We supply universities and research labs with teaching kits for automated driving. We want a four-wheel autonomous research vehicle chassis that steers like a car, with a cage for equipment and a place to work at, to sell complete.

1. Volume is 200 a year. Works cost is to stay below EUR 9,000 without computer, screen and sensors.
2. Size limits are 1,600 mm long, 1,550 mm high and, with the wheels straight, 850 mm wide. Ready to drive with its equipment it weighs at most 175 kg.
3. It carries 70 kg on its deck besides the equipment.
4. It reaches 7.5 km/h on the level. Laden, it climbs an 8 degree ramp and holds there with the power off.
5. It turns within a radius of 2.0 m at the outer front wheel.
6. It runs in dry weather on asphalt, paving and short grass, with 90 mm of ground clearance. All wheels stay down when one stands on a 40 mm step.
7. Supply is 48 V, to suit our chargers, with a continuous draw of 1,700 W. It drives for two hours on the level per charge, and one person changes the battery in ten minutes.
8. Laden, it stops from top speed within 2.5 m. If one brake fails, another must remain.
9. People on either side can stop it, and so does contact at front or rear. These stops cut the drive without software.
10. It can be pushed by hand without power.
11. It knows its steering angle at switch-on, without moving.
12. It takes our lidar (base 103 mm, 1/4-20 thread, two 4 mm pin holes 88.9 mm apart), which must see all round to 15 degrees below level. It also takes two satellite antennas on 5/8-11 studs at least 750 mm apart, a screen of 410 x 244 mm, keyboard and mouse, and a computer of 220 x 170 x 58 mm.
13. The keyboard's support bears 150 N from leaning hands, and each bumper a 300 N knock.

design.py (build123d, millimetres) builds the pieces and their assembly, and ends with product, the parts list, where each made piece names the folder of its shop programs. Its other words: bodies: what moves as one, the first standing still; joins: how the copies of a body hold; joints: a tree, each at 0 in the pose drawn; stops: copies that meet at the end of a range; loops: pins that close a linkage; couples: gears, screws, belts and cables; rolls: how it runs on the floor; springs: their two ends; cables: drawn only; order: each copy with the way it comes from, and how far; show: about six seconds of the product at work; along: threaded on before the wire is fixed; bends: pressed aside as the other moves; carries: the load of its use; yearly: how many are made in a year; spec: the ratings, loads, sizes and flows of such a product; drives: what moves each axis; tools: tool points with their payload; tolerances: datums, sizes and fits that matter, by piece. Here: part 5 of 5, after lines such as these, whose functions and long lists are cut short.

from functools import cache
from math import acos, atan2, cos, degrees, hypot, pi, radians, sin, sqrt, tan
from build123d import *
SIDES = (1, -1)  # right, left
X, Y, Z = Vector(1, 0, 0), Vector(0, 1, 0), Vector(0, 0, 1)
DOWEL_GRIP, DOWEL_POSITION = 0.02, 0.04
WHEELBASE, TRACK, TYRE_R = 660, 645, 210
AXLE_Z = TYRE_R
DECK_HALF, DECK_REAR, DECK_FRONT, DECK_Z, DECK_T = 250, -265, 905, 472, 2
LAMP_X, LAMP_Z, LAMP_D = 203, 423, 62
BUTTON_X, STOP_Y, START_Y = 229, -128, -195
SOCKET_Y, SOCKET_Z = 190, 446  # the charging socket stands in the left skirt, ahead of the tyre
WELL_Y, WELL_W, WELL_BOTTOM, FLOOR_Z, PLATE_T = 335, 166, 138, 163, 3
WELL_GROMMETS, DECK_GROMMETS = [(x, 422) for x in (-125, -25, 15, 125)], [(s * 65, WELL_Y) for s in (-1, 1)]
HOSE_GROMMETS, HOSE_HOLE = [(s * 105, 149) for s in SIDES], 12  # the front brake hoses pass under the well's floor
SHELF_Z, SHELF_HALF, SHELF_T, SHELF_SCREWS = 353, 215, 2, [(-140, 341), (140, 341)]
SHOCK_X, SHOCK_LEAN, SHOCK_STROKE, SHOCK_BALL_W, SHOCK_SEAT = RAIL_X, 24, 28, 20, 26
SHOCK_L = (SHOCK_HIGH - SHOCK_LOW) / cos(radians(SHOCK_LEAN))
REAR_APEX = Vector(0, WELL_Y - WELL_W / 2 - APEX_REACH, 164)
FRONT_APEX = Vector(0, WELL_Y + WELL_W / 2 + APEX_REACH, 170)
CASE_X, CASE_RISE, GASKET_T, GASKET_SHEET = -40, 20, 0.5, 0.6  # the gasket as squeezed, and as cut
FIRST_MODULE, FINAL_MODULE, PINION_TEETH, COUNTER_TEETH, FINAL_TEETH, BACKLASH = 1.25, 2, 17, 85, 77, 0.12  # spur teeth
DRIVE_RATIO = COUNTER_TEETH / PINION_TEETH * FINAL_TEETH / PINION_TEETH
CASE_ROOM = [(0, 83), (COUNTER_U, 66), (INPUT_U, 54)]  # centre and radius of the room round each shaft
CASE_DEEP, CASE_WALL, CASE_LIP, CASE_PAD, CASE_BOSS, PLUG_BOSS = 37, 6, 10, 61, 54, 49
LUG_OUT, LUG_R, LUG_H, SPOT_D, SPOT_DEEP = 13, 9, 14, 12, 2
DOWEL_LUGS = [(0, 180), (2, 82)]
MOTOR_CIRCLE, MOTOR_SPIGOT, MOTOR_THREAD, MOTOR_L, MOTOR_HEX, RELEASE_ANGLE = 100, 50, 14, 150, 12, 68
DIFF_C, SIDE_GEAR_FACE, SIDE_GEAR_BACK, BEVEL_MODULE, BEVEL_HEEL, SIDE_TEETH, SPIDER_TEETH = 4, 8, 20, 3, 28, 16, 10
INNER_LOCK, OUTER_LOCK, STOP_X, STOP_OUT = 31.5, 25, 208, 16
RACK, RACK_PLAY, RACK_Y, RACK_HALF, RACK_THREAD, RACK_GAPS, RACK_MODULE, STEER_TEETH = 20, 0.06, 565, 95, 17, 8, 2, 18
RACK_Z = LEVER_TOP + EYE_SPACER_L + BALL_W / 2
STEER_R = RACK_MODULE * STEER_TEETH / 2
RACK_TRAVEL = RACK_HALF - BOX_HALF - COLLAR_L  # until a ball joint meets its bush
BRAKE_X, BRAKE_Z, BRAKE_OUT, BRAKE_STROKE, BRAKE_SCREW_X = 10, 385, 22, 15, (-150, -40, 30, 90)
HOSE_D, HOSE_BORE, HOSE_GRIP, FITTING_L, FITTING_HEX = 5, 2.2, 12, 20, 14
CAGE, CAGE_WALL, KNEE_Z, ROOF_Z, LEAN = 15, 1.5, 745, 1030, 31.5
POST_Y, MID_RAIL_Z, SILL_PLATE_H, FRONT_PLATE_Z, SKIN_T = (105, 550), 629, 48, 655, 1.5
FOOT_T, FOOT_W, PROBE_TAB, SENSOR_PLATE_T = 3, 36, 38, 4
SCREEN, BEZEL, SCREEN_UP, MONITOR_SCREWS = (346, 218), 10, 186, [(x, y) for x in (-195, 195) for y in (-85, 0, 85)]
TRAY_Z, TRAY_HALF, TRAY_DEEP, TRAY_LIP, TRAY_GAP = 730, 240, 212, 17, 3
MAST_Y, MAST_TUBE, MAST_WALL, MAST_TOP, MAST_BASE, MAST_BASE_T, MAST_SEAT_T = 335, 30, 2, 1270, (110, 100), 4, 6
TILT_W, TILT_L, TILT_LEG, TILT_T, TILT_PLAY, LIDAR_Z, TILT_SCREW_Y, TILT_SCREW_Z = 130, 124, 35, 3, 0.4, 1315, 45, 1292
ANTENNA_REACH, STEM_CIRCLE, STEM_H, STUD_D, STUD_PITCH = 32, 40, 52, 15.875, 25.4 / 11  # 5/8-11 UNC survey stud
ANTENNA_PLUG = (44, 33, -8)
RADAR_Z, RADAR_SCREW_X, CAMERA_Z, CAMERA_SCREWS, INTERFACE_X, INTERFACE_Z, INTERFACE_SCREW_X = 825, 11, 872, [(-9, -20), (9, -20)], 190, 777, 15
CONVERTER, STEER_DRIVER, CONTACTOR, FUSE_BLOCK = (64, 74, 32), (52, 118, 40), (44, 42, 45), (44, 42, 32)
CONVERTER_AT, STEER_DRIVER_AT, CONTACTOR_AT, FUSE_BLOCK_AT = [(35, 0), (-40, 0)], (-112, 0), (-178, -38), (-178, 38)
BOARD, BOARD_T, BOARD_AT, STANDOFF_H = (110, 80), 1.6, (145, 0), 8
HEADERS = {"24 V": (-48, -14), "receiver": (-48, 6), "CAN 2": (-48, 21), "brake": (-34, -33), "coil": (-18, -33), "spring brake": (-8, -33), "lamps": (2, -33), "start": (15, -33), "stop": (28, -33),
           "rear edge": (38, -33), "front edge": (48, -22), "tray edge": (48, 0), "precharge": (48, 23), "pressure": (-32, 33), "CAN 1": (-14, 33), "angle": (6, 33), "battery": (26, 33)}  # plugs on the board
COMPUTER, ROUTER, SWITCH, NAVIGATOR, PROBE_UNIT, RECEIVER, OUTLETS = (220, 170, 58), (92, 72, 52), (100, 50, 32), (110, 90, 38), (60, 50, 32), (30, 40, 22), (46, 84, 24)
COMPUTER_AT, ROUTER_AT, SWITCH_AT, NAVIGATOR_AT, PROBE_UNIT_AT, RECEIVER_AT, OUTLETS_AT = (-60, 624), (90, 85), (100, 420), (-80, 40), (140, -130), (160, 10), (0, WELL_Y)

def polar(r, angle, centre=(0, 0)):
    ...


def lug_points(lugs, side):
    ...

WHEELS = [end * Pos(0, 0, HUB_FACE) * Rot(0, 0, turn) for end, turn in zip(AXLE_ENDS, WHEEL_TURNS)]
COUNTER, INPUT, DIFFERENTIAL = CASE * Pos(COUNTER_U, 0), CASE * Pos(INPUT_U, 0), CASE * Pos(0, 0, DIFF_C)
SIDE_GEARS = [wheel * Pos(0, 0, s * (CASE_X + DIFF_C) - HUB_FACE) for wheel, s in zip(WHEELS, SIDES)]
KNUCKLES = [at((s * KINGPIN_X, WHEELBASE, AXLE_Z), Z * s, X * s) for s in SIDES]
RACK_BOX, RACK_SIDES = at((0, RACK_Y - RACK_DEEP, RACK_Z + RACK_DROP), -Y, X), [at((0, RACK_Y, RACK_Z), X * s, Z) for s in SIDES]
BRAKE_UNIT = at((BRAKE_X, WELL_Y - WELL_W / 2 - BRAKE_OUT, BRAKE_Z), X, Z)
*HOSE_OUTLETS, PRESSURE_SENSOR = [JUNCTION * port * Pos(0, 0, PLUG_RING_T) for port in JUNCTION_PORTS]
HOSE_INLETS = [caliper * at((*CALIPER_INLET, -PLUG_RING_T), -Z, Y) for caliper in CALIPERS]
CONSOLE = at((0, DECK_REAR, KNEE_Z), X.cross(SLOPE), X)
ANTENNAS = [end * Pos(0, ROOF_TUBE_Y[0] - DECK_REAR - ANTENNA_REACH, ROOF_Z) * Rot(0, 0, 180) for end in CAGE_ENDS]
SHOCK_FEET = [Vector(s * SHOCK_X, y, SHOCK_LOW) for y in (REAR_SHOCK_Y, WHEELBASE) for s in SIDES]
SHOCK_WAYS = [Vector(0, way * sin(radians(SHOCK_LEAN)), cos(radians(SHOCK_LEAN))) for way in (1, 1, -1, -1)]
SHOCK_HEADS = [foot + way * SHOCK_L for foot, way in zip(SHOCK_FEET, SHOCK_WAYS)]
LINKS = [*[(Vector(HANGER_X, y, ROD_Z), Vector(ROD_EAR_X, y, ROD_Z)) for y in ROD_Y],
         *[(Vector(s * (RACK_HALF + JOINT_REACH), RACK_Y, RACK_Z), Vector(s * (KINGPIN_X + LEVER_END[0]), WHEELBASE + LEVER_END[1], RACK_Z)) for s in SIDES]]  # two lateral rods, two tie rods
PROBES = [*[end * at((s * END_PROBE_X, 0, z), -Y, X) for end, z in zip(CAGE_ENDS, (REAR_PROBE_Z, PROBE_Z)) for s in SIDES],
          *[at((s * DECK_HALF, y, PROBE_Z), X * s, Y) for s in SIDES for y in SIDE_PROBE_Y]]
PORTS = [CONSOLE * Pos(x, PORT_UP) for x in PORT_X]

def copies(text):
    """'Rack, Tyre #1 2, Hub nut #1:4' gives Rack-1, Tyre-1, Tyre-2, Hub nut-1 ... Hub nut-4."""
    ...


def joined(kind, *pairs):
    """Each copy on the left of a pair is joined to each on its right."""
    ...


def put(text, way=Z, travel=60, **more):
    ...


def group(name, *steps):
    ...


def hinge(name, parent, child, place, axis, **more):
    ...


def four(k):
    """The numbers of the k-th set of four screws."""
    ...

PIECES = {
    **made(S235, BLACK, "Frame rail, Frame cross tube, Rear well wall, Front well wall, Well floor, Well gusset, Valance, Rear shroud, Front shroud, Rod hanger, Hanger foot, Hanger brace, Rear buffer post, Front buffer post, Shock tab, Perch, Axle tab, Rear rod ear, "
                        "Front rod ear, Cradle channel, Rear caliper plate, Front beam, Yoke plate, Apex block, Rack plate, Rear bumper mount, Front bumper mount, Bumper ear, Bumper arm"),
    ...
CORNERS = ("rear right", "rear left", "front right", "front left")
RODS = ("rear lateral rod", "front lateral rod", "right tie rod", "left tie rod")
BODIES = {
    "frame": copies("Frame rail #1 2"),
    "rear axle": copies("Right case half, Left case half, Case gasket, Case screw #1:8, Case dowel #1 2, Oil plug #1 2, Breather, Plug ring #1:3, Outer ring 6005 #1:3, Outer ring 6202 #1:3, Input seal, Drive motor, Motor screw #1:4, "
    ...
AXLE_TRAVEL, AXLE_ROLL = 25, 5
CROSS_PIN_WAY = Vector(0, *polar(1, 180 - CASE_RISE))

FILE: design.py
JOINTS = [
    # Springs carry each axle and its lateral rod sets the tilt; shocks end bump and droop, buffers end the roll
    *[{"name": f"{end} suspension", "type": "ball", "on": "frame", "moves": f"{end} axle", "at": list(apex), "axis": [0, 1, 0], "holds_by": "load",
       "range": {"tilt": [-1, 1], "lean": [s * round(degrees(AXLE_TRAVEL / abs(apex.Y - y)), 1) for s in (-1, 1)], "turn": [-AXLE_ROLL, AXLE_ROLL]}}
      for end, apex, y in (("rear", REAR_APEX, 0), ("front", FRONT_APEX, WHEELBASE))],
    hinge("rear drive", "rear axle", "differential", DIFFERENTIAL.position, X),
    *[hinge(f"{corner} wheel", "differential", f"{corner} wheel", place.position, X) for corner, place in zip(CORNERS, SIDE_GEARS)],
    *[hinge(name, "differential", name, DIFFERENTIAL.position + CROSS_PIN_WAY * (24 * s), CROSS_PIN_WAY * s) for name, s in zip(("first spider", "second spider"), SIDES)],
    hinge("countershaft", "rear axle", "countershaft", COUNTER.position, X),
    hinge("input shaft", "rear axle", "input shaft", INPUT.position, X),
    hinge("rotor", "rear axle", "rotor", (INPUT * Pos(0, 0, CASE_PAD + MOTOR_L / 3)).position, X),
    {"name": "steering", "type": "slide", "on": "front axle", "moves": "rack", "at": [0, RACK_Y, RACK_Z], "axis": [1, 0, 0], "range": [-RACK_TRAVEL, RACK_TRAVEL]},
    hinge("steering pinion", "front axle", "steering pinion", RACK_BOX.position, Y),
    hinge("right kingpin", "front axle", "right knuckle", KNUCKLES[0].position, Z, range=[-INNER_LOCK, OUTER_LOCK]),
    hinge("left kingpin", "front axle", "left knuckle", KNUCKLES[1].position, Z, range=[-OUTER_LOCK, INNER_LOCK]),
    *[hinge(f"front {side} wheel", f"{side} knuckle", f"front {side} wheel", place.position, X) for side, place in zip(("right", "left"), WHEELS[2:])],
    *[{"name": rod, "type": "ball", "on": "frame", "moves": rod, "at": list(link[0]), "axis": [1, 0, 0]} for rod, link in zip(RODS, LINKS[:2])],
    *[hinge(rod, "rack", rod, link[0], Z) for rod, link in zip(RODS[2:], LINKS[2:])],
    *[joint for corner, head, way in zip(CORNERS, SHOCK_HEADS, SHOCK_WAYS) for joint in (
        {"name": f"{corner} shock eye", "type": "ball", "on": "frame", "moves": f"{corner} shock rod", "at": list(head), "axis": list(way)},
        {"name": f"{corner} shock", "type": "slide", "on": f"{corner} shock rod", "moves": f"{corner} shock body", "at": list(head - way * (SHOCK_L / 2)), "axis": list(way), "range": [-SHOCK_STROKE, SHOCK_STROKE]})],
    {"name": "brake", "type": "slide", "on": "frame", "moves": "brake piston", "at": list(BRAKE_UNIT.position), "axis": [1, 0, 0], "range": [0, BRAKE_STROKE]},
]

JOINS = [
    # MIG welds; the mast is TIG-welded
    *joined("weld", ("Frame cross tube #1:5, Rear well wall, Front well wall, Rear shroud", "Frame rail #1 2"), ("Well floor", "Rear well wall, Front well wall"), ("Rear shroud", "Frame cross tube #1"),
            ("Rear well wall", "Well gusset #1 2"), ("Front well wall", "Well gusset #3 4"), ("Frame rail #1", "Well gusset #1 4, Valance #1"), ("Frame rail #2", "Well gusset #2 3, Valance #2"),
            ("Front shroud", "Frame cross tube #3 4"), ("Rod hanger #1", "Frame cross tube #2, Hanger foot #1"), ("Rod hanger #2", "Frame cross tube #3, Hanger foot #2"),
            ("Hanger brace", "Rod hanger #1, Frame cross tube #2"), ("Rear buffer post #1 2", "Frame cross tube #2"), ("Front buffer post #1 2", "Frame cross tube #5"),
            ("Shock tab #1 2 5 6", "Frame rail #1"), ("Shock tab #3 4 7 8", "Frame rail #2"), ("Apex tab #1 2", "Rear well wall"), ("Apex tab #3 4", "Front well wall"),
            ("Right axle tube", "Axle flange #1, Bearing housing #1, Perch #1, Axle tab #1 2"), ("Left axle tube", "Axle flange #2, Bearing housing #2, Perch #2, Axle tab #3 4, Rear rod ear"),
            ("Front beam", "Yoke plate #1:4, Wishbone arm #1 2, Front rod ear, Rack plate"), ("Apex block", "Wishbone arm #1 2"), ("Shock tab #9 10", "Yoke plate #1"), ("Shock tab #11 12", "Yoke plate #3"),
            *[pair for k in (1, 2) for pair in ((f"Knuckle block #{k}", f"Spindle #{k}, Steering arm #{k}, Front caliper plate #{k}"), (f"Wishbone arm #{k}", f"Buffer arm #{k}"))],
            ("Bumper arm #1 2", "Rear bumper mount, Bumper bar #1"), ("Bumper arm #3 4", "Front bumper mount, Bumper bar #2"), ("Bumper ear #1 2", "Rear bumper mount"), ("Bumper ear #3 4", "Front bumper mount"),
            *[pair for k, rear, front in ((1, 1, 4), (2, 2, 3)) for pair in (
                (f"Corner post #{rear}", f"Slope tube #{rear}, Mid rail #{k}, Cage cross tube #1 2, Sill plate, Corner foot #{k}, Tray tab #{k}"), (f"Slope tube #{rear}", "Console"),
                (f"Corner post #{front}", f"Slope tube #{front}, Sill #{k}, Cage cross tube #4 5, Front plate"),
                (f"Roof rail #{k}", f"Slope tube #{rear} {front}, Long post #{k}, Short post #{k}, Cage cross tube #3 6 7 8"),
                (f"Long post #{k}", f"Mid rail #{k}, Sill #{k}"), (f"Sill #{k}", f"Short post #{k}, Cage foot #{2 * k - 1} {2 * k}, Probe tab #{2 * k - 1} {2 * k}"))],
            ("Mast seat", "Cage cross tube #7 8"), ("Cage cross tube #5", "Radar bracket, Interface tab"), ("Cage cross tube #3", "Antenna plate #1"), ("Cage cross tube #6", "Antenna plate #2"),
            ("Mast", "Mast base, Mast head, Mast gusset #1:4"), ("Mast base", "Mast gusset #1:4")),

    *joined("press", ("Left case half", "Case dowel #1 2"), ("Right case half", "Input seal"), ("Rack housing", "Rack bush #1 2"), ("Steering pinion", "Inner ring 6806"),
            ("Final gear", "Inner ring 6005 #1"), ("Differential cup", "Inner ring 6005 #2"), ("Countershaft", "Counter gear, Inner ring 6202 #1 2"), ("Input shaft", "Inner ring 6005 #3, Inner ring 6202 #3"),
            ("Right half shaft", "Inner ring 6204 #1"), ("Left half shaft", "Inner ring 6204 #2"), ("Lidar bracket", "Lidar dowel, Diamond pin"),
            *[pair for k in (1, 2) for pair in ((f"Axle flange #{k}", f"Shaft seal #{k}"), (f"Front hub #{k}", f"Outer ring 6204 #{2 * k + 1} {2 * k + 2}"), (f"Knuckle block #{k}", f"Kingpin bush #{2 * k - 1} {2 * k}"))],
            ("Shelf", "Shelf nut #1:4, Unit nut #1:10, Standoff #1:4"), ("Deck", "Unit nut #11:24"), ("Well floor", "Clamp nut #1:4, Side cover nut #1 3 5 7"),
            ("Rear well wall", "Brake unit nut #1:4, Side cover nut #2 8"), ("Front well wall", "Side cover nut #4 6"), ("Tray tab #1", "Bracket nut #1 2"), ("Tray tab #2", "Bracket nut #3 4"), ("Mast head", "Tilt nut #1:4"),
            # A tyre is levered over the rim's lip and blown over the humps onto its tapered seats
            *[(f"Wheel #{k}", f"Tyre #{k}") for k in (1, 2, 3, 4)], *[(f"Cap O-ring #{k}", f"Hub cap #{k}, Wheel #{k}") for k in (1, 2, 3, 4)]),
    *joined("snap", ("Steering shaft", "Pinion circlip")),
    *joined("crimp", ("Frame rail #1", "Rivet nut #1:5"), ("Frame rail #2", "Rivet nut #6:10")),
    *joined("clamp", *[(f"Rack boot #{k}", f"Rack bush #{k}, Boot clip #{k}") for k in (1, 2)]),
    *joined("glue", ("Battery clamp #1", "Battery pad #1 2"), ("Battery clamp #2", "Battery pad #3 4"), ("Tray", "Tray edge")),
    *joined("rests", ("Keyboard, Mouse", "Tray")),
]


def bearing(size, k, out, travel=60):
    return put(f"Inner ring {size} #{k}, Outer ring {size} #{k}", out, travel)


def hub_steps(k, hub_name, out):
    return [put(hub_name), put(f"Wheel stud {four(k)}", -out), put(f"Brake disc #{k}", -out), put(f"Disc screw {four(k)}", -out)]


def fitting_steps(numbers, out):
    return [put(f"Sealing ring #{numbers}", out, 20), put(f"Hose fitting #{numbers}", out, 20)]


def caliper_steps(k, out, radial):
    return [put(f"Hub washer #{k}", out), put(f"Hub nut #{k}", out), put(f"Caliper #{k}", radial), put(f"Caliper screw #{2 * k - 1} {2 * k}", -out, 20), *fitting_steps(k + 4, -out)]


def rod_end_steps(k, out):
    return [put(f"Jam nut #{k}", out), put(f"Rod end #{k}, Rod end ball #{k}", out)]


def lateral_rod_group(k):
    return group(RODS[k - 1], put(f"Lateral rod #{k}"), *rod_end_steps(2 * k - 1, X), *rod_end_steps(2 * k, -X))


def tie_rod_steps(k, out):
    inner, outer = LINKS[k + 1]
    return [put(f"Tie rod socket #{k}, Tie rod #{k}", out), group(f"boot {k}", put(f"Rack boot #{k}"), put(f"Boot clip #{k}", -out)), put(f"@boot {k}", out, 180), *rod_end_steps(k + 4, (outer - inner).normalized())]


def rear_end_steps(k, side, out):
    """One axle tube with its half shaft, hub and brake."""
    tube = group(f"{side} axle end", put(f"{side} axle tube"), put(f"Perch #{k}", -Z), put(f"Axle tab #{2 * k - 1} {2 * k}", SHOCK_FEET[0] - Vector(SHOCK_X, 0, AXLE_Z)), *[put("Rear rod ear", Y)] * (k - 1),
                 put(f"Axle flange #{k}", -out), put(f"Bearing housing #{k}", out), put(f"Shaft seal #{k}", -out), put(f"Flange O-ring #{k}", -out))
    shaft = group(f"{side} shaft", put(f"{side} half shaft"), bearing(6204, k, out, 130))
    return [tube, put(f"@{side} axle end", out), {"put": copies(f"Flange screw #{4 * k - 3} {4 * k - 2}"), "path": [list(out * 28), [0, 0, 90]]},
            *[{"put": [f"Flange screw-{n}"], "path": [list(out * 28), [0, way * out.X * 75, 0], [0, 0, -120]]} for n, way in ((4 * k - 1, -1), (4 * k, 1))],
            shaft, put(f"@{side} shaft", out, 330), put(f"Rear caliper plate #{k}", out, 120), put(f"Retainer screw {four(k)}", out),
            put(f"Bearing spacer #{k}", out, 120), put(f"Hub key #{k}", WHEELS[k - 1].x_axis.direction), group(f"{side} rear hub", *hub_steps(k, f"Rear hub #{k}", out)), put(f"@{side} rear hub", out, 100), *caliper_steps(k, out, Z)]


def knuckle_steps(k, side, out):
    knuckle = group(f"{side} knuckle", put(f"Knuckle block #{k}"), put(f"Spindle #{k}", out), put(f"Steering arm #{k}", -Y), put(f"Front caliper plate #{k}", Y),
                    put(f"Kingpin bush #{3 * k - 2}", Z), put(f"Kingpin bush #{k + 1}", -Z))
    front_hub = group(f"{side} front hub", put(f"Front hub #{k}"), bearing(6204, 2 * k + 1, -out), put(f"Bearing spacer #{k + 2}", out),
                      bearing(6204, 2 * k + 2, out), *hub_steps(k + 2, f"Front hub #{k}", out)[1:])
    return [knuckle, put(f"Thrust washer #{2 * k - 1} {2 * k}", out), put(f"@{side} knuckle", out, 80), put(f"Kingpin #{k}", Z, 100), put(f"Kingpin washer #{k}", -Z), put(f"Kingpin nut #{k}", -Z),
            front_hub, put(f"@{side} front hub", out, 100), *caliper_steps(k + 2, out, Y)]


def cage_side(k, rear, front, out):
    return group(f"cage side {k}", put(f"Roof rail #{k}"), put(f"Slope tube #{rear} {front}, Long post #{k}, Short post #{k}", out), put(f"Corner post #{rear} {front}", out), put(f"Sill #{k}, Mid rail #{k}", out),
                 put(f"Probe tab #{2 * k - 1} {2 * k}", out), put(f"Cage foot #{2 * k - 1} {2 * k}, Corner foot #{k}", -out))


NORMAL = CONSOLE.z_axis.direction
ORDER = [
    # Each weldment has its clinch nuts pressed in first and is coated before anything else is fitted. Last, the gear case is filled with oil,
    # rack and kingpins are greased, the brakes are bled and the toe is set; these are no steps here
    group("rear wall", put("Rear well wall"), put("Brake unit nut #1:4", Y), put("Side cover nut #2", -X), put("Side cover nut #8", X)),
    group("front wall", put("Front well wall"), put("Side cover nut #4", -X), put("Side cover nut #6", X)),
    group("floor", put("Well floor"), put("Clamp nut #1:4", -Z), put("Side cover nut #1 3", -X), put("Side cover nut #5 7", X)),
    put("Frame rail #1"), put("Frame cross tube #1:5", -X), put("Frame rail #2", -X), put("@rear wall", -Z), put("@front wall", -Z), put("Rear shroud, Front shroud", -Z), put("@floor", -Z),
    put("Shock tab #1:8, Rod hanger #1 2, Rear buffer post #1 2, Front buffer post #1 2", -Z, 150), put("Hanger brace", -Y), put("Hanger foot #1 2", -Z), put("Apex tab #1 2", -Y), put("Apex tab #3 4", Y),
    put("Well gusset #1:4", -Z), put("Valance #1", X), put("Valance #2", -X),
    put("Rivet nut #1:10"), put("Buffer #1:4", -Z), put("Well grommet #1:4, Hose grommet #1 2", -Y), put("Well grommet #5:8, Hose grommet #3 4", Y), put("Battery", X, 420),
    *[step for k, out in ((1, X), (2, -X)) for step in (
        group(f"clamp {k}", put(f"Battery clamp #{k}"), put(f"Battery pad #{2 * k - 1} {2 * k}", -out)), {"put": [f"@clamp {k}"], "path": [[0, 0, 3], list(out * 130)]},
        {"put": copies(f"Clamp screw #{2 * k - 1} {2 * k}"), "path": [[0, 0, 15], list(out * 130)]})],
    group("shelf", put("Shelf"), put("Shelf nut #1 2", Y, 15), put("Shelf nut #3 4", -Y, 15), put("Unit nut #1:10, Standoff #1:4", -Z),
          put("Converter 12 V, Converter 24 V, Steering driver, Contactor, Fuse block"), put("Unit screw #1:10"), put("Controller board"), put("Board screw #1:4")),
    put("@shelf", X, 480), put("Shelf screw #1 2", -Y, 20), put("Shelf screw #3 4", Y, 20),
    # Banjo bolt, fittings and sensor seal on their copper rings, without threadlocker; the end port's fitting goes in once the unit has passed the cross tube
    group("junction", put("Junction block"), *fitting_steps(2, -X), *fitting_steps("3 4", -Z), put("Sealing ring #9", -Z), put("Pressure sensor", -Z)),
    group("brake unit", put("Brake actuator, Brake rod"), put("Master cylinder, Master piston", X), put("Sealing ring #10", X), put("@junction", X), put("Sealing ring #11", X), put("Banjo bolt", X)),
    put("@brake unit", Z, 130), put("Brake unit screw #1:4", -Y, 20), *fitting_steps(1, -Y),
    put("Ribbed cover", -Y), put("Drive controller", Y), put("Controller screw #1:4", Y), put("Isolator", X), put("Panel nut #1", -X),
    group("rear axle",
          put("Left case half"), put("Case dowel #1 2", X), put("Plug ring #1:3", -X), put("Oil plug #1 2, Breather", -X),
          # Each bearing is pressed on its shaft by its inner ring; the three shafts are then meshed and slide into the case together
          group("gear set",
                group("differential", put("Differential cup"), put("Gear washer #1", -X), put("Side gear #1", -X), put("Spider washer #1 2", -X), put("Spider gear #1 2", -X), put("Cross pin", CROSS_PIN_WAY, 90),
                      put("Lock pin", -X), put("Side gear #2", -X), put("Gear washer #2", -X), put("Final gear", -X), put("Cup screw #1:6", X), bearing(6005, 1, -X), bearing(6005, 2, X)),
                group("countershaft", put("Countershaft"), put("Gear key", CROSS_PIN_WAY), put("Counter gear", X), put("Gear spacer", X), bearing(6202, 1, -X), bearing(6202, 2, X)),
                group("input shaft", put("Input shaft"), bearing(6202, 3, -X), bearing(6005, 3, X)),
                put("@differential"), put("@countershaft", CROSS_PIN_WAY), put("@input shaft", CROSS_PIN_WAY)),
          put("@gear set", X, 120),
          put("Case gasket", X, 80), put("Right case half", X, 80), put("Case screw #1:8", X), put("Input seal", X), put("Drive motor, Drive rotor", X), put("Motor screw #1:4", X, 160),
          *rear_end_steps(1, "Right", X), *rear_end_steps(2, "Left", -X),
          lateral_rod_group(1), put("Rod end spacer #2", -Z), put("@rear lateral rod", -Z), put("Rod end bolt #2", -Z), put("Rod end nut #2"), put("Rod end spacer #1"),
          put("Cradle rail #1 2", -Z), put("Perch screw #1:4", -Z), put("Cradle channel", -Y, 45), put("Channel screw #1:8", -Y), put("Cradle bar", Y), put("Cradle bar screw #1:8", Y),
          group("rear apex", put("Apex end #1, Apex ball #1"), put("Apex jam nut #1", -Y)), put("@rear apex", Y), put("Apex jam nut #2", -Y, 25)),
    put("@rear axle", -Z, 260), put("Apex bolt #1", X), put("Apex nut #1", -X), put("Rod end bolt #1", -Z), put("Rod end nut #1"),
    group("front axle",
          put("Front beam"), put("Yoke plate #1 3"), put("Yoke plate #2 4, Wishbone arm #1 2", -Z), put("Apex block, Buffer arm #1 2", -Z), put("Front rod ear", Y), put("Rack plate", -Y), put("Shock tab #9:12"),
          put("Stop nut #1 2", -Y), put("Stop bolt #1 2", -Y), *knuckle_steps(1, "right", X), *knuckle_steps(2, "left", -X),
          group("steering gear", put("Rack housing"), put("Rack bush #1", X), put("Rack bush #2", -X), put("Steering servo, Steering shaft", Y), put("Servo screw #1:4", Y, 170), put("Rack", X, 200),
                group("pinion", put("Steering pinion"), bearing(6806, 1, -Y)),
                put("@pinion", -Y), put("Pinion circlip", -Y), put("Rack cover", -Y), put("Rack cover screw #1:4", -Y), put("Angle sensor", -Y), put("Sensor screw #1 2", -Y), *tie_rod_steps(1, X), *tie_rod_steps(2, -X)),
          put("Rod end spacer #5 6"), put("@steering gear"), put("Housing screw #1:4", -Z), put("Rod end bolt #5 6"), put("Rod end nut #5 6", -Z),
          lateral_rod_group(2), put("Rod end spacer #4", -Z), put("@front lateral rod", -Z), put("Rod end bolt #4", -Z), put("Rod end nut #4"), put("Rod end spacer #3", Z, 20),
          group("front apex", put("Apex end #2, Apex ball #2"), put("Apex jam nut #3", Y)), put("@front apex", -Y)),
    put("@front axle", -Z, 200), put("Apex bolt #2", X), put("Apex nut #2", -X), put("Rod end bolt #3", -Z), put("Rod end nut #3"),
    *[{"put": copies(f"Shock body #{k}, Shock rod #{k}, Shock spring #{k}, Shock ball #{k} {k + 4}"), "path": [[0, 50 * way, -5], [50 * side, 0, 0], [0, 0, 300]]}
      for k, way, side in ((1, 1, 1), (2, 1, -1), (3, -1, 1), (4, -1, -1))],
    put("Shock bolt #1", -X), put("Shock bolt #2", X), put("Shock bolt #3", X, 150), put("Shock bolt #4", -X, 150),
    *[{"put": copies(bolts), "path": [[54 * s, 0, 0], [0, 0, 300]]} for bolts, s in (("Shock bolt #5 7", 1), ("Shock bolt #6 8", -1))],
    put("Shock nut #2 3 5 7", -X, 25), put("Shock nut #1 4 6 8", X, 25),
    *[step for k, end, out in ((1, "Rear", -Y), (2, "Front", Y)) for step in (
        group(f"{end} bumper", put(f"{end} bumper mount"), put(f"Bumper ear #{2 * k - 1} {2 * k}"), put(f"Bumper arm #{2 * k - 1} {2 * k}", -Z), put(f"Bumper bar #{k}", out), put(f"Safety edge #{k}", out), put(f"Edge screw #{5 * k - 4}:{5 * k}", -out, 20)),
        {"put": [f"@{end} bumper"], "path": [[0, 0, -22], list(out * 120)]}, put(f"Bumper screw #{4 * k - 3} {4 * k - 2}", Z.cross(out)), put(f"Bumper screw #{4 * k - 1} {4 * k}", out.cross(Z)))],
    put("Shroud screw #1 2", -Y),
    group("deck", put("Deck"), put("Unit nut #11:24", -Z), put("Charging socket", -X), put("Panel nut #2", X), put("Tail lamp #1 2", -Y), put("Panel nut #3 4", Y),
          put("Stop button #1 2, Start button, Deck grommet #1 2, Filler plug"), put("Panel nut #5:7", -Z)),
    put("@deck", Z, 120), put("Deck screw #1:4"), put("Side cover #1", X, 80), put("Side cover #2", -X, 80), put("Side cover screw #1:4", X), put("Side cover screw #5:8", -X),
    *[step for k, out in zip((1, 2, 3, 4), (X, -X, X, -X)) for step in (
        group(f"wheel {k}", put(f"Wheel #{k}, Valve #{k}"), put(f"Tyre #{k}", out, 130)), put(f"@wheel {k}", out, 130), put(f"Wheel nut {four(k)}", out),
        group(f"hub cap {k}", put(f"Hub cap #{k}"), put(f"Cap O-ring #{k}", -out)), put(f"@hub cap {k}", out))],
    put("Computer, Router, Network switch, Navigation unit, Probe unit, Radio receiver, Outlet box"), put("Unit screw #11:24"),
    group("cage",
          cage_side(1, 1, 4, X), put("@cage side 1"), put("Cage cross tube #1:8", -X), cage_side(2, 2, 3, -X), put("@cage side 2", -X),
          *[step for k in (1, 2) for step in (group(f"tab {k}", put(f"Tray tab #{k}"), put(f"Bracket nut #{2 * k - 1} {2 * k}", Y)), put(f"@tab {k}", -Y))],
          put("Sill plate, Radar bracket, Interface tab", -Y), put("Front plate", Y), put("Console", NORMAL), put("Antenna plate #1 2, Mast seat"),
          put("Ultrasonic probe #1 2", -Y), put("Ultrasonic probe #3 4", Y), put("Ultrasonic probe #5 6", X), put("Ultrasonic probe #7 8", -X), put("Console socket #1:4", NORMAL),
          put("Panel nut #8 9", Y), put("Panel nut #10 11", -Y), put("Panel nut #12 13", -X), put("Panel nut #14 15", X), put("Panel nut #16:19", -NORMAL, 30)),
    put("@cage", Z, 100), *[{"put": copies(screws), "path": [[0, 0, 80], [120 * s, 0, 0]]} for screws, s in (("Cage screw #1:3", 1), ("Cage screw #4:6", -1))], put("Monitor", -NORMAL), put("Monitor screw #1:6", NORMAL),
    put("Right tray bracket, Left tray bracket", -Y), put("Bracket screw #1:4", -Y), put("Tray"), put("Tray screw #1:4"), put("Tray nut #1:4", -Z, 20), put("Tray edge", -Y), put("Keyboard, Mouse"),
    put("Camera"), {"put": copies("Camera screw #1 2"), "path": [[0, 0, -15], [0, -80, 0]]}, put("Radar", Y), put("Radar screw #1 2", -Y), put("Interface box", -Y), put("Interface screw #1 2", Y),
    put("Antenna stem #1 2"), put("Stem screw #1:6"), put("Antenna #1 2"),
    group("mast", put("Mast head"), put("Tilt nut #1 2", -X), put("Tilt nut #3 4", X), put("Mast", -Z), put("Mast gusset #1:4", -Z), put("Mast base", -Z)), put("@mast"), put("Mast screw #1:4"),
    group("lidar", put("Lidar bracket"), put("Lidar dowel, Diamond pin"), put("Lidar, Lidar window, Lidar cap"), put("Lidar screw", -Z)), put("@lidar"), put("Tilt screw #1 2", X), put("Tilt screw #3 4", -X),
]


def cable(d, colour, *points):
    """Points are on the frame unless a body's name comes before them."""
    body, through = "frame", []
    for p in points:
        if isinstance(p, str):
            body = p
        else:
            through.append([body, [round(c, 1) for c in p]])
    return {"d": d, "finish": f"{colour} rubber", "through": through}


def coil(centre, u, v, turns, start=0, drift=(0, 0, 0)):
    """Spare length, wound from the half-axis u toward v; it drifts by so much in each turn."""
    angles = [start + 45 * k for k in range(round(8 * turns) + 1)]
    return [Vector(centre) + Vector(u) * cos(radians(a)) + Vector(v) * sin(radians(a)) + Vector(drift) * ((a - start) / 360) for a in angles]


def plug(size, middle, side, k=0):
    """From outside into a socket of a unit on the deck."""
    return [(middle[0] + side * (size[0] / 2 + out), middle[1] + k, DECK_Z + size[2] / 2 - 2) for out in (22, -4)]


def terminal(size, middle, x=0, y=0):
    """From a terminal on top of a unit on the shelf, upward."""
    return [(middle[0] + x, WELL_Y + middle[1] + y, SHELF_Z + size[2] + up) for up in (0, 12)]


def outlet(x, y):
    """From a plug on top of the outlet box, upward."""
    return [(OUTLETS_AT[0] + x, OUTLETS_AT[1] + y, DECK_Z + OUTLETS[2] + up) for up in (0, 12)]


def header(name):
    """From a connector of the controller board, upward."""
    return [(BOARD_AT[0] + HEADERS[name][0], WELL_Y + BOARD_AT[1] + HEADERS[name][1], SHELF_Z + STANDOFF_H + BOARD_T + up) for up in (0, 25)]


def wall(way, x, r=0, angle=0):
    """Out of the battery well through the grommet at x, r off its middle."""
    u, z = polar(r, angle, (x, WELL_GROMMETS[0][1]))
    return [(u, WELL_Y + way * (WELL_W / 2 + out), z) for out in (-22, -1.5, 20)]


def riser(side, angle):
    """Up through a deck grommet."""
    return [(*polar(7, angle, (side * DECK_GROMMETS[1][0], WELL_Y)), DECK_Z + up) for up in (-22, 0, 18)]


def probe(k):
    return [(PROBES[k - 1] * Pos(0, 0, z)).position for z in (-38, -20)]


def port(k, *heights):
    return [(PORTS[k - 1] * Pos(0, 0, z)).position for z in heights]


def monitor(x):
    """From a socket in the lower face of the monitor's back."""
    return [(CONSOLE * Pos(x, SCREEN_UP - down, -SKIN_T - 24)).position for down in (90, 112)]


def antenna_plug(k):
    return (ANTENNAS[k] * Pos(0, 0, SENSOR_PLATE_T + STEM_H + 3) * Pos(*ANTENNA_PLUG)).position


def back(points):
    return points[::-1]


def mirrored(points):
    return [p if isinstance(p, str) else (-p[0], *p[1:]) for p in points]


def brake_hose(k, *way):
    """From its fitting on the junction block to the one on its caliper; it runs straight out of both sockets."""
    start, end = ([(fittings[k - 1] * Pos(0, 0, FITTING_L + out)).position for out in (-HOSE_GRIP, 0, HOSE_D)] for fittings in (HOSE_OUTLETS, HOSE_INLETS))
    return cable(HOSE_D, "black", *start, *way, *back(end))


FEED_24, FEED_12 = CONVERTER_AT[1], CONVERTER_AT[0]
TO_COMPUTER = lambda side, k: plug(COMPUTER, COMPUTER_AT, side, k)
FROM_PROBE_UNIT = lambda side, k: [(x, y + k, z) for x, y, z in back(plug(PROBE_UNIT, PROBE_UNIT_AT, side))]
REAR_HOSE = [(128, 80, 362), "rear axle", (152, -5, 320), (205, -10, 303)]
FRONT_HOSE = [(105, 213, 200), (105, 217, 165), (105, 234, 150), *[(HOSE_GROMMETS[0][0], WELL_Y + y, HOSE_GROMMETS[0][1]) for y in (-WELL_W / 2, 0, WELL_W / 2)], (105, 436, 150), (105, 453, 166), (105, 458, 220),
              (105, 470, 310), (106, 525, 356), (125, 630, 350), (165, 735, 285)]
HOSE_END = [(215, 753, 226)]
ON_POST = [(226, 560, 540), (226, 556, 650), (226, 558, 770), (226, 556, 960), (224, 530, 1003), (224, 440, 1008)]

# Supply. Battery 48 V 20 Ah, 60 A and 100 A for 30 s, with its own 100 A fuse -> isolator -> fuse block (2 x 10 mm2); all loads at their peak take 82 A. Every cable carries both poles
#   48 V 75 A: 80 A fuse -> contactor -> drive controller (60 A, 10 mm2) -> drive motor (3 x 6 mm2); a second cable has its Hall sensors and encoder
#   48 V 15 A: contactor -> 15 A fuse -> steering driver (2.5 mm2) -> steering servo (3 x 1.5 mm2); a second cable has its encoder
#   48 V 1 A: 3 A fuse -> relay and 47 ohm on the board -> the contactor's output, which charges both drivers' capacitors
#   48 V 10 A: charging socket -> the battery's own fused charge port (1.5 mm2), so it charges with the isolator off; while the battery reports a charger, the board starts no drive
#   24 V 15 A: 10 A fuse -> converter -> outlet box -> computer (5 A); converter -> controller board (7 A) -> brake actuator with its own driver (3 A), stop loop (1 A) and tail lamps
#   12 V 15 A: 5 A fuse -> converter -> outlet box, a fuse each -> monitor, router, switch, navigation unit, probe unit, radar and lidar interface (6 A in all)
#   5 V 0.5 A: controller board -> angle sensor, pressure sensor and radio receiver; the computer's USB feeds camera, keyboard and mouse; the navigation unit feeds the antennas
# Outputs of the board: precharge, contactor coil, spring brake, tail lamps. Inputs: start button, stop buttons, each safety edge, the drivers' voltage, angle sensor, pressure sensor, receiver.
# CAN 1 joins board, battery, brake actuator, steering driver and drive controller; CAN 2 joins board, computer, probe unit and radar.
# Stop circuit: both stop buttons and all three safety edges are normally closed and in series. This loop feeds the contactor's coil, the precharge relay, the spring brake's coil and,
# on a core of the CAN 1 cable, the enable inputs of both drivers: any of the five cuts drive and steering and lets the spring brake close, with no software.
# While it is held, the start button's second contact bridges the three edges, never the stop buttons, so that the vehicle can be backed off what it touched.
# The board closes the contactor only when the drivers' voltage has risen to 90%; if that voltage has not fallen since the last stop, the contactor is welded, and it does not start.
# Cables to the axles lie in bows, which leave slack at full droop.
CABLES = [
    # 48 V
    cable(9, "orange", (162, 391, 283), (195, 391, 287), (228, 385, 325), (226, 360, 385), (170, 318, 418), *wall(-1, 125, 2.8, 180), (122, 60, 415), (108, -35, 392), (128, -76, 379), (161, -79, 378)),
    cable(9, "orange", (161, -87, 372), (125, -87, 378), (40, -40, 408), (-100, 90, 422), *back(wall(-1, -125, 2.8, 180)), (-140, 330, 428), (-160, 362, 424), *back(terminal(FUSE_BLOCK, FUSE_BLOCK_AT, 8, 0))),
    cable(7, "orange", *terminal(FUSE_BLOCK, FUSE_BLOCK_AT, -12, 0), (-190, 352, 426), (-190, 322, 430), *back(terminal(CONTACTOR, CONTACTOR_AT, -12, -4))),
    cable(9, "orange", *terminal(CONTACTOR, CONTACTOR_AT, 12, 8), (-140, 312, 442), (-70, 322, 440), (-33, 305, 427), *wall(-1, -25, 2.8, 180), (-30, 60, 420), (-46, -150, 416), (-48, -198, 415)),
    cable(5, "orange", *terminal(CONTACTOR, CONTACTOR_AT, 0, 12), (-177, 327, 420), (-177, 348, 413), *back(terminal(FUSE_BLOCK, FUSE_BLOCK_AT, -2, -14))),
    cable(5, "orange", *terminal(FUSE_BLOCK, FUSE_BLOCK_AT, 16, -6), (-148, 350, 411), (-134, 325, 414), *back(terminal(STEER_DRIVER, STEER_DRIVER_AT, -14, -20))),
    cable(5, "orange", *terminal(FUSE_BLOCK, FUSE_BLOCK_AT, 12, 12), (-140, 385, 422), (-75, 365, 420), *back(terminal(CONVERTER, FEED_24, -15, 22))),
    cable(5, "orange", *terminal(FUSE_BLOCK, FUSE_BLOCK_AT, 2, 14), (-140, 395, 428), (-5, 375, 422), *back(terminal(CONVERTER, FEED_12, -15, 22))),
    cable(5, "orange", (20 - DECK_HALF, SOCKET_Y, SOCKET_Z), (-218, 190, 442), (-210, 189, 427), (-195, 186, 414), (-165, 182, 412), (-132, 196, 419), *back(wall(-1, -125, 4.6)), (-112, 330, 432), (-75, 392, 440),
          (100, 402, 432), (190, 404, 418), (232, 404, 385), (236, 402, 285), (212, 394, 240), (185, 391, 233), (162, 391, 233)),
    cable(5, "orange", *header("precharge"), (175, 372, 412), (100, 392, 420), (-60, 394, 426), (-120, 372, 426), (-155, 360, 418), *back(terminal(FUSE_BLOCK, FUSE_BLOCK_AT, 10, -12))),
    cable(10, "orange", (24, -198, 415), (28, -160, 414), (55, -100, 405), (100, -98, 385), "rear axle", (114, -135, 345), (114, -148, 308)),
    cable(6, "black", (48, -198, 415), (55, -170, 413), (100, -125, 410), (150, -125, 370), "rear axle", (165, -145, 325), (164, -148, 294)),
    cable(7, "orange", *terminal(STEER_DRIVER, STEER_DRIVER_AT, -10, 22), *wall(1, -125, 3.5, 180), (-108, 495, 412), (-88, 600, 390), "front axle", (-56, 690, 372), (-12, 700, 356), (0, 700, 320), (0, 700, 294.5)),
    cable(5, "black", *terminal(STEER_DRIVER, STEER_DRIVER_AT, 0, 30), (-85, 368, 424), (-35, 372, 424), *wall(1, -15), (-14, 520, 410), (6, 640, 420), "front axle", (6, 728, 398), (0, 748, 345), (0, 748, 316), (0, 748, 290)),
    # Controller board
    cable(4, "red", *terminal(CONVERTER, FEED_24, 20, -22), (0, 316, 420), (72, 320, 420), *back(header("24 V"))),
    cable(3, "grey", *header("coil"), (100, 300, 412), (-100, 290, 412), (-160, 284, 426), *back(terminal(CONTACTOR, CONTACTOR_AT, -4, -14))),
    cable(4, "grey", *header("spring brake"), (110, 296, 406), (30, 290, 410), (-10, 290, 418), *wall(-1, -25, 4.6), (-16, 100, 420), (60, -50, 414), (135, -112, 384), "rear axle", (148, -140, 340), (148, -148, 309)),
    cable(4, "purple", *header("CAN 1"), (95, 380, 412), (-70, 385, 412), (-95, 380, 420), *back(terminal(STEER_DRIVER, STEER_DRIVER_AT, 8, 40))),
    cable(4, "purple", *terminal(STEER_DRIVER, STEER_DRIVER_AT, 8, -25), (-70, 305, 425), (-5, 298, 425), *wall(-1, 15, 5, 180), (5, 60, 424), (0, -160, 417), (0, -198, 415)),
    cable(4, "purple", *header("battery"), (190, 385, 402), (224, 392, 375), (222, 398, 320), (190, 398, 297), (162, 398, 295)),
    cable(5, "grey", *header("brake"), (90, 305, 415), (30, 292, 420), *wall(-1, 15, 4.9, 250), (5, 200, 418), (-22, 195, 408), (-48, 212, 400), (-65, 216, 399)),
    cable(4, "grey", *header("pressure"), (125, 355, 414), (132, 315, 424), *wall(-1, 125, 4.6), (136, 214, 421), (152, 211, 413), (158, 218, 385), (158, 229, 330), (153, 230, 311), (141, 230, 306),
          (129, 230, 311), *[(PRESSURE_SENSOR * Pos(0, 0, z)).position for z in (40, 32)]),
    cable(4, "grey", *header("angle"), (140, 378, 412), *wall(1, 125, 4.5, 180), (100, 472, 420), (48, 502, 410), "front axle", (6, 531, 368), (0, 537, 310), (0, 537, 280)),
    cable(3, "grey", *header("start"), (100, 310, 420), (35, 295, 425), *wall(-1, 15, 5.4, 35), (40, 100, 426), (190, -5, 420), (222, -130, 408), (229, -185, 418), (BUTTON_X, START_Y, DECK_Z - 30)),
    cable(3, "grey", *header("lamps"), (100, 305, 416), (35, 290, 420), *wall(-1, 15, 5.4, 320), (42, 95, 420), (185, -10, 416), (203, -150, 421), (LAMP_X, DECK_REAR + 14, LAMP_Z)),
    cable(3, "grey", (LAMP_X - 4, DECK_REAR + 14, LAMP_Z), (197, -120, 426), (195, -25, 428), (160, 5, 432), (-160, 5, 432), (-195, -25, 428), (-200, -120, 424), (-LAMP_X, DECK_REAR + 14, LAMP_Z)),
    # Stop loop
    cable(3, "yellow", *header("stop"), (100, 312, 424), (32, 298, 428), *wall(-1, 15, 5.4, 100), (36, 105, 430), (195, 0, 424), (226, -100, 412), (BUTTON_X + 3, STOP_Y + 4, DECK_Z - 42)),
    cable(3, "yellow", (BUTTON_X - 4, STOP_Y, DECK_Z - 42), (220, -105, 408), (190, -5, 410), (0, 15, 412), (-190, -5, 410), (-222, -105, 408), (4 - BUTTON_X, STOP_Y, DECK_Z - 42)),
    cable(3, "black", *header("rear edge"), (150, 310, 422), (90, 318, 432), (26, 302, 430), *wall(-1, 15), (10, 180, 428), (-40, 90, 428), (-115, -40, 408), (-105, -150, 390), (-100, -190, 320), (-100, -218, 289),
          (-100, -290, 262), (-100, -322, 258), (-100, -330, 244)),
    cable(3, "black", *header("front edge"), (170, 345, 420), (90, 385, 418), (30, 380, 422), *wall(1, 25), (-20, 560, 420), (-90, 720, 400), (-88, 795, 325), (-96, 826, 290), (-100, 900, 262), (-100, 932, 258), (-100, 940, 244)),
    cable(3, "black", *header("tray edge"), (187, 337, 418), (150, 341, 438), (95, 338, 441), *riser(1, 0), (84, 338, 512), (100, 300, 532), (100, 200, 540), (100, 80, 538), (98, -60, 532), (95, -180, 570),
          (95, -235, 650), (95, -280, 700), (95, -400, 705), (95, -440, 703), (95, -472, 697), (95, -486, 702), (95, DECK_REAR - TRAY_GAP - TRAY_DEEP - 8, TRAY_Z - TRAY_LIP)),
    # Brake hoses, 5 x 2.2, braided, for DOT 4 fluid; they pass the grommets before their olives go on
    brake_hose(1, *REAR_HOSE),
    brake_hose(2, (20, 182, 380), (-95, 182, 377), (-122, 150, 374), *mirrored(REAR_HOSE)),
    brake_hose(3, *FRONT_HOSE, "right knuckle", *HOSE_END),
    brake_hose(4, (115, 187, 314), (88, 192, 303), (0, 210, 298), (-84, 212, 272), *mirrored(FRONT_HOSE), "left knuckle", *mirrored(HOSE_END)),
    # Supply and bus of the equipment on the deck
    cable(7, "black", *terminal(CONVERTER, FEED_24, -15, 0), *riser(-1, 0), (-50, 335, 518), (-24, 335, 525), *back(outlet(-12, 0))),
    cable(7, "black", *terminal(CONVERTER, FEED_12, 15, 0), *riser(1, 180), (50, 335, 518), (24, 335, 525), *back(outlet(12, 0))),
    cable(7, "black", *outlet(-12, 16), (-30, 356, 522), (-65, 375, 510), *coil((-125, 420, 485), (70, 0, 0), (0, 60, 0), 2.4, 0, (-3, 4, 9)), (-215, 480, 510), (-220, 530, 500), *TO_COMPUTER(-1, -50)),
    cable(4, "black", *header("CAN 2"), (80, 347, 425), *riser(1, 60), (64, 358, 510), (45, 388, 510), (25, 440, 490), (85, 500, 492), (92, 540, 499), *TO_COMPUTER(1, -50)),
    cable(3, "black", *header("receiver"), (80, 333, 425), *riser(1, 300), (76, 312, 506), (92, 280, 494), *coil((150, 220, 477), (55, 0, 0), (0, -60, 0), 1.6, 200, (0, -6, 4)), (205, 110, 480), (212, 40, 479), *plug(RECEIVER, RECEIVER_AT, 1)),
    cable(4, "black", *outlet(12, 32), (14, 382, 512), (14, 402, 494), *plug(SWITCH, SWITCH_AT, -1, -4)),
    cable(4, "black", *outlet(12, -16), (28, 305, 516), (52, 280, 496), *coil((30, 215, 478), (60, 0, 0), (0, -55, 0), 2.2, 300, (-5, -4, 5)), (5, 130, 492), *plug(ROUTER, ROUTER_AT, -1, 10)),
    cable(4, "black", *outlet(-12, -16), (-32, 308, 518), (-70, 285, 500), *coil((-130, 200, 478), (70, 0, 0), (0, -65, 0), 2.4, 300, (4, -5, 5)), (-185, 110, 490),
          *plug(NAVIGATOR, NAVIGATOR_AT, -1, 20)),
    cable(5, "black", *outlet(12, -32), (10, 280, 516), (-5, 150, 500), (5, -20, 480), *coil((20, -130, 477), (60, 0, 0), (0, -70, 0), 1.7, 330, (-8, 0, 5)),
          (62, -120, 488), *plug(PROBE_UNIT, PROBE_UNIT_AT, -1)),
    cable(5, "black", *outlet(-12, -32), (-12, 280, 520), (-5, 180, 510), (-10, 20, 495), (-20, -110, 490), (-12, -190, 550), (-13, -198, 665),
          (-10, -185, 755), *back(monitor(-10))),
    cable(5, "black", *outlet(12, 16), (28, 372, 520), (60, 470, 515), (150, 560, 485), (190, 720, 480), (215, 835, 520), (200, 858, 580),
          *coil((182, 856, 665), (52, 0, 0), (0, 0, 62), 2.2, 300, (-4, -7, -4)), (215, 848, 720), (205, 868, 730), (200, 874, INTERFACE_Z - 30)),
    cable(5, "black", *outlet(-12, 32), (0, 392, 524), (60, 480, 525), (130, 600, 490), (150, 760, 485), (150, 850, 560), (108, 860, 665), (11, 860, 645), (-70, 860, 672), (-78, 866, 735),
          (-55, 874, 795), (-50, DECK_FRONT - CAGE, 808)),
    # Sensors and network
    cable(6, "#e6d76a", (165, 874, INTERFACE_Z + 30), (165, 868, 832), (165, 838, 825), (168, 828, 750), (170, 790, 645), (170, 662, 565), (170, 546, 542), (165, 454, 546), (100, 430, 560), (-40, 490, 562), (-150, 490, 560), (-150, 420, 545),
          (-20, 370, 530), (130, 230, 520), (205, 190, 520), (222, 260, 520), (212, 380, 505), (200, 416, 488), *plug(SWITCH, SWITCH_AT, 1)),
    cable(5, "black", *back(plug(SWITCH, SWITCH_AT, -1, 3)), (5, 450, 488), (40, 490, 480), (105, 520, 485), (105, 560, 497), *TO_COMPUTER(1, -30)),
    cable(4, "#3a3fb0", *back(plug(ROUTER, ROUTER_AT, 1, 10)), (185, 130, 500), (150, 250, 512), (172, 350, 500), (190, 405, 492), *plug(SWITCH, SWITCH_AT, 1, -4)),
    cable(3, "#3a3fb0", *FROM_PROBE_UNIT(1, -5), (215, -160, 492), (250, -170, 490), (262, -160, 470), (260, -205, 462), (254, -240, 482), (215, -225, 486), (150, -200, 480), (95, -172, 482), *back(FROM_PROBE_UNIT(-1, -5))),
    cable(4, "black", *FROM_PROBE_UNIT(-1, 4), (40, -80, 490), (15, 60, 485), (-28, 260, 492), (-33, 335, 496), (-15, 415, 503), (115, 520, 505), (110, 580, 500), *TO_COMPUTER(1, -10)),
    cable(5, "black", (50, DECK_FRONT - CAGE, 808), (45, 868, 790), (-30, 852, 740), (-92, 850, 660), (-57, 850, 606), (17, 850, 600), (90, 835, 600), (130, 770, 520), (115, 680, 499), *TO_COMPUTER(1, 50)),
    cable(4, "black", (0, 855, CAMERA_Z + 14), (0, 830, 885), (30, 790, 830), (90, 760, 620), (118, 700, 520), (110, 645, 500), *TO_COMPUTER(1, 30)),
    cable(4, "black", *back(plug(NAVIGATOR, NAVIGATOR_AT, -1)), (-205, 80, 485), (-212, 300, 480), (-212, 480, 484), (-222, 560, 497), *TO_COMPUTER(-1, -30)),
    cable(7, "black", (0, MAST_Y - 66, LIDAR_Z + 10), (0, 240, 1320), (0, 222, 1270), (0, 232, 1150), (0, 245, 1040), (0, 262, 960), (-5, 330, 900), (-15, 385, 770), (-40, 400, 660), (-70, 470, 575),
          *coil((-70, 600, 538), (85, 0, 0), (0, -95, 0), 3.25, 90, (4, 2, 8)), (-120, 720, 555), (0, 790, 530), (130, 835, 560), (160, 862, 660), (175, 872, 720), (175, 874, INTERFACE_Z - 30)),
    cable(5, "black", antenna_plug(0), (-64, -140, 1074), (-84, -112, 1066), (-60, -72, 1060), (10, -60, 1052), (62, -68, 1044), *coil((0, -105, 1042), (88, 0, 0), (0, -52, 0), 3, 0, (0, 0, 5)), (110, -60, 1035), (165, -60, 1000), (215, -35, 968), (224, 41, 981), (224, 155, 983), (224, 282, 1002),
          *back(ON_POST), (205, 520, 495), (180, 470, 482), (185, 330, 480), (120, 170, 484), (20, 140, 482), (12, 80, 487), *plug(NAVIGATOR, NAVIGATOR_AT, 1, 20)),
    cable(5, "black", antenna_plug(1), (52, 764, 1076), (42, 725, 1068), (12, 690, 1050), (0, 656, 985), (0, 531, 932), (0, 469, 844), (0, 381, 747), (0, 323, 671), (0, 290, 590), (10, 200, 525), (20, 80, 495), *plug(NAVIGATOR, NAVIGATOR_AT, 1)),
    cable(2, "grey", *back(plug(ROUTER, ROUTER_AT, -1, -10)), (-10, 130, 520), (-50, 225, 570), (-50, 163, 625), (-50, 157, 669), (-50, 196, 688), (-50, 255, 645), (-50, 289, 581), (-40, 260, 520), (-10, 120, 500),
          (8, 40, 490), *plug(NAVIGATOR, NAVIGATOR_AT, 1, -20)),
    # Console
    cable(6, "black", *monitor(30), (30, -185, 755), (29, -198, 657), (35, -200, 586), (10, -190, 505), *coil((-120, -120, 478), (85, 0, 0), (0, -75, 0), 2.6, 45, (3, 4, 6)),
          (-190, 20, 500), (-200, 300, 490), (-205, 500, 495), (-228, 575, 499), *TO_COMPUTER(-1, -10)),
    *[cable(4, "black", *port(k, -22, -45), (x, -195, 690), (x - 8, -200, 590), (x - 20, -170, 505), (lane, -60, 484), (lane, 130, 486), (lane - 5, 400, 488 + 3 * k), (-215, 520, 510), (-226, 590 + y, 503), *TO_COMPUTER(-1, y))
      for k, x, lane, y in ((1, -140, -180, 10), (2, -40, -170, 30), (3, 55, -162, 50))],
    cable(4, "black", *port(4, -22, -45), (150, -215, 700), *coil((165, -228, 668), (48, 0, 0), (0, 0, 17), 2.75, 90, (3, 3, -2)), (205, -200, 655), (200, -159, 646), (200, -148, 597), (200, -120, 530), (205, -40, 500),
          (200, 150, 492), (190, 480, 495), (140, 600, 497), *TO_COMPUTER(1, 10)),
    cable(3, "black", (-45, DECK_REAR - 25, TRAY_Z + 10), (-46, -276, 750), *port(2, 28, 0)),
    cable(3, "black", (160, DECK_REAR - 56, TRAY_Z + 8), (158, -300, 738), (125, -285, 745), (85, -285, 785), *port(3, 28, 0)),
    # Ultrasonic probes
    cable(3, "black", *FROM_PROBE_UNIT(1, 0), (205, -170, 492), *probe(1)),
    cable(3, "black", *FROM_PROBE_UNIT(-1, 0), (40, -190, 480), (-100, -215, 478), (-190, -205, 490), *probe(2)),
    cable(3, "black", *FROM_PROBE_UNIT(1, 2), (205, -100, 505), (250, -80, 480), (258, -5, 445), (258, 40, 458), (250, 25, 500), (200, 60, 505), (185, 125, 506), *probe(5)),
    cable(3, "black", *FROM_PROBE_UNIT(1, 4), (208, -80, 484), (220, 60, 477), (190, 200, 486), (200, 400, 478), (185, 505, 500), *probe(6)),
    cable(3, "black", *FROM_PROBE_UNIT(1, 5), (204, -70, 490), (195, 80, 486), (175, 300, 488), (175, 480, 478), (205, 640, 478), (212, 800, 490), *probe(4)),
    *[cable(3, "black", *FROM_PROBE_UNIT(-1, k - 5), (0, -70 + k, 484), (-130, -50, 478), (-195, 0, 478), *way, *probe(k))
      for k, way in ((7, [(-190, 110, 500)]), (8, [(-222, 250, 478), (-195, 440, 482), (-190, 510, 502)]), (3, [(-218, 300, 484), (-205, 560, 477), (-205, 790, 485)]))],
]


def case_tolerances(side):
    """From the joint face and the differential's seat; the dowel holes are reamed in the set-up that bores the seats."""
    dowels = [[*p, LUG_H / 2] for p in lug_points(DOWEL_LUGS, side)]
    return {"datums": [[-CASE_ROOM[0][1] - CASE_LIP / 2, 0, GASKET_T / 2], [0, 0, CASE_DEEP + 6], dowels[1]],
            "features": [{"at": p, "d": 6 + side * DOWEL_GRIP, "size": "H7", "position": DOWEL_POSITION} for p in dowels]}


product = {
    "name": "Drive-by-wire research vehicle",
    "yearly": 200,

    "pieces": PIECES,
    "bodies": BODIES,
    "joins": JOINS,
    "joints": JOINTS,
    "loops": [
        *[{"between": [rod, axle], "type": "ball", "at": list(link[1]), "axis": [0, 0, 1]} for rod, axle, link in zip(RODS, ("rear axle", "front axle"), LINKS)],
        *[{"between": [rod, knuckle], "at": list(link[1]), "axis": [0, 0, 1]} for rod, knuckle, link in zip(RODS[2:], ("right knuckle", "left knuckle"), LINKS[2:])],
        *[{"between": [f"{corner} shock body", f"{corner.split()[0]} axle"], "type": "ball", "at": list(foot), "axis": [1, 0, 0]} for corner, foot in zip(CORNERS, SHOCK_FEET)],
    ],
    "couples": [
        {"follows": "countershaft", "drive": "rear drive", "ratio": -FINAL_TEETH / PINION_TEETH, "between": ["Countershaft-1", "Final gear-1"]},
        {"follows": "input shaft", "drive": "countershaft", "ratio": -COUNTER_TEETH / PINION_TEETH, "between": ["Input shaft-1", "Counter gear-1"]},
        {"follows": "rotor", "drive": "input shaft", "ratio": 1, "between": ["Drive rotor-1", "Input shaft-1"]},  # no gear: the rotor's hexagon sits in the shaft's socket
        *[{"follows": name, "drive": "rear right wheel", "ratio": -SIDE_TEETH / SPIDER_TEETH, "between": [f"Spider gear-{k}", "Side gear-1"]} for k, name in enumerate(("first spider", "second spider"), 1)],
        {"follows": "rear left wheel", "drive": "first spider", "ratio": SPIDER_TEETH / SIDE_TEETH, "between": ["Side gear-2", "Spider gear-1"]},
        {"follows": "steering pinion", "drive": "steering", "ratio": -degrees(1 / STEER_R), "between": ["Steering pinion-1", "Rack-1"]},
    ],
    "springs": [{"copy": f"Shock spring-{k}", "from": [f"{corner} shock body", list(foot + way * SHOCK_SEAT)], "to": [f"{corner} shock rod", list(head - way * SHOCK_SEAT)]}
                for k, (corner, foot, head, way) in enumerate(zip(CORNERS, SHOCK_FEET, SHOCK_HEADS, SHOCK_WAYS), 1)],
    "stops": [*[{"joint": f"{corner} shock", "at": s * SHOCK_STROKE, "between": [f"Shock rod-{k}", f"Shock body-{k}"]} for k, corner in enumerate(CORNERS, 1) for s in SIDES],
              *[{"joint": "steering", "at": -s * RACK_TRAVEL, "between": [f"Tie rod socket-{k}", f"Rack bush-{k}"]} for k, s in enumerate(SIDES, 1)]],
    "bends": [*[[f"Buffer-{k}", struck] for k, struck in enumerate(copies("Cradle rail #1 2, Buffer arm #1 2"), 1)],
              *[[f"Rack boot-{k}", inside] for k in (1, 2) for inside in copies(f"Tie rod socket #{k}, Tie rod #{k}, Jam nut #{k + 4}, Rod end #{k + 4}")]],
    "drives": [
        {"joint": "rear drive", "by": ["Drive motor-1", "Drive rotor-1"], "rated": 97, "peak": 190, "speed": round(2500 * 6 / DRIVE_RATIO), "brake": True},
        {"joint": "steering", "by": ["Steering servo-1", "Steering shaft-1"], "rated": 1400, "peak": 2400, "speed": 110},
        {"joint": "brake", "by": ["Brake actuator-1", "Brake rod-1"], "rated": 800, "peak": 1000, "speed": 50},
    ],
    "tools": [{"on": "Deck-1", "at": [0, WHEELBASE / 2, DECK_Z], "payload_kg": 70}],  # 100 kg on the deck, less the cage and its equipment
    "rolls": {"along": [0, 1, 0], "wheels": [["rear drive", "Tyre-1"], ["rear drive", "Tyre-2"], ["front right wheel", "Tyre-3"], ["front left wheel", "Tyre-4"]], "driven_by": "rear drive"},
    "carries": [{"on": ["Deck-1"], "newtons": 1000}],
    "tolerances": {"Right case half": case_tolerances(1), "Left case half": case_tolerances(-1)},
    "cables": CABLES,
    "order": ORDER,
    "show": [
        {"move": {"rear drive": -200}, "seconds": 1.4},
        {"move": {"steering": RACK_TRAVEL, "rear drive": -280}, "seconds": 0.9},
        {"move": {"steering": -RACK_TRAVEL, "rear drive": -400}, "seconds": 1.3},
        {"move": {"steering": 0, "rear drive": -440, "brake": BRAKE_STROKE}, "seconds": 0.8},
        {"move": {"brake": 0, "rear drive": 0}, "seconds": 1.8},
    ],
    "spec": {"grams": 170000, "size": [None, None, 1390], "volts": 48, "watts": 1700,  # the mass follows from the pieces' volumes, without cables, hoses and oil
             "flows": [{"of": "brake fluid", "bar": 16, "in": list((BRAKE_UNIT * Pos(0, 0, 75 - BRAKE_STROKE / 2)).position), "out": list(fitting.position), "bore": 2} for fitting in HOSE_OUTLETS],
             "loads": [{"on": "Tray-1", "newtons": 150, "way": [0, 0, -1]}, {"on": "Bumper bar-1", "newtons": 300, "way": [0, 1, 0]},  # hands leaning on the tray; a knock
                       {"on": "Apex tab-1", "newtons": 1900, "way": [0, -1, 0]}]},  # a skid when laden
}
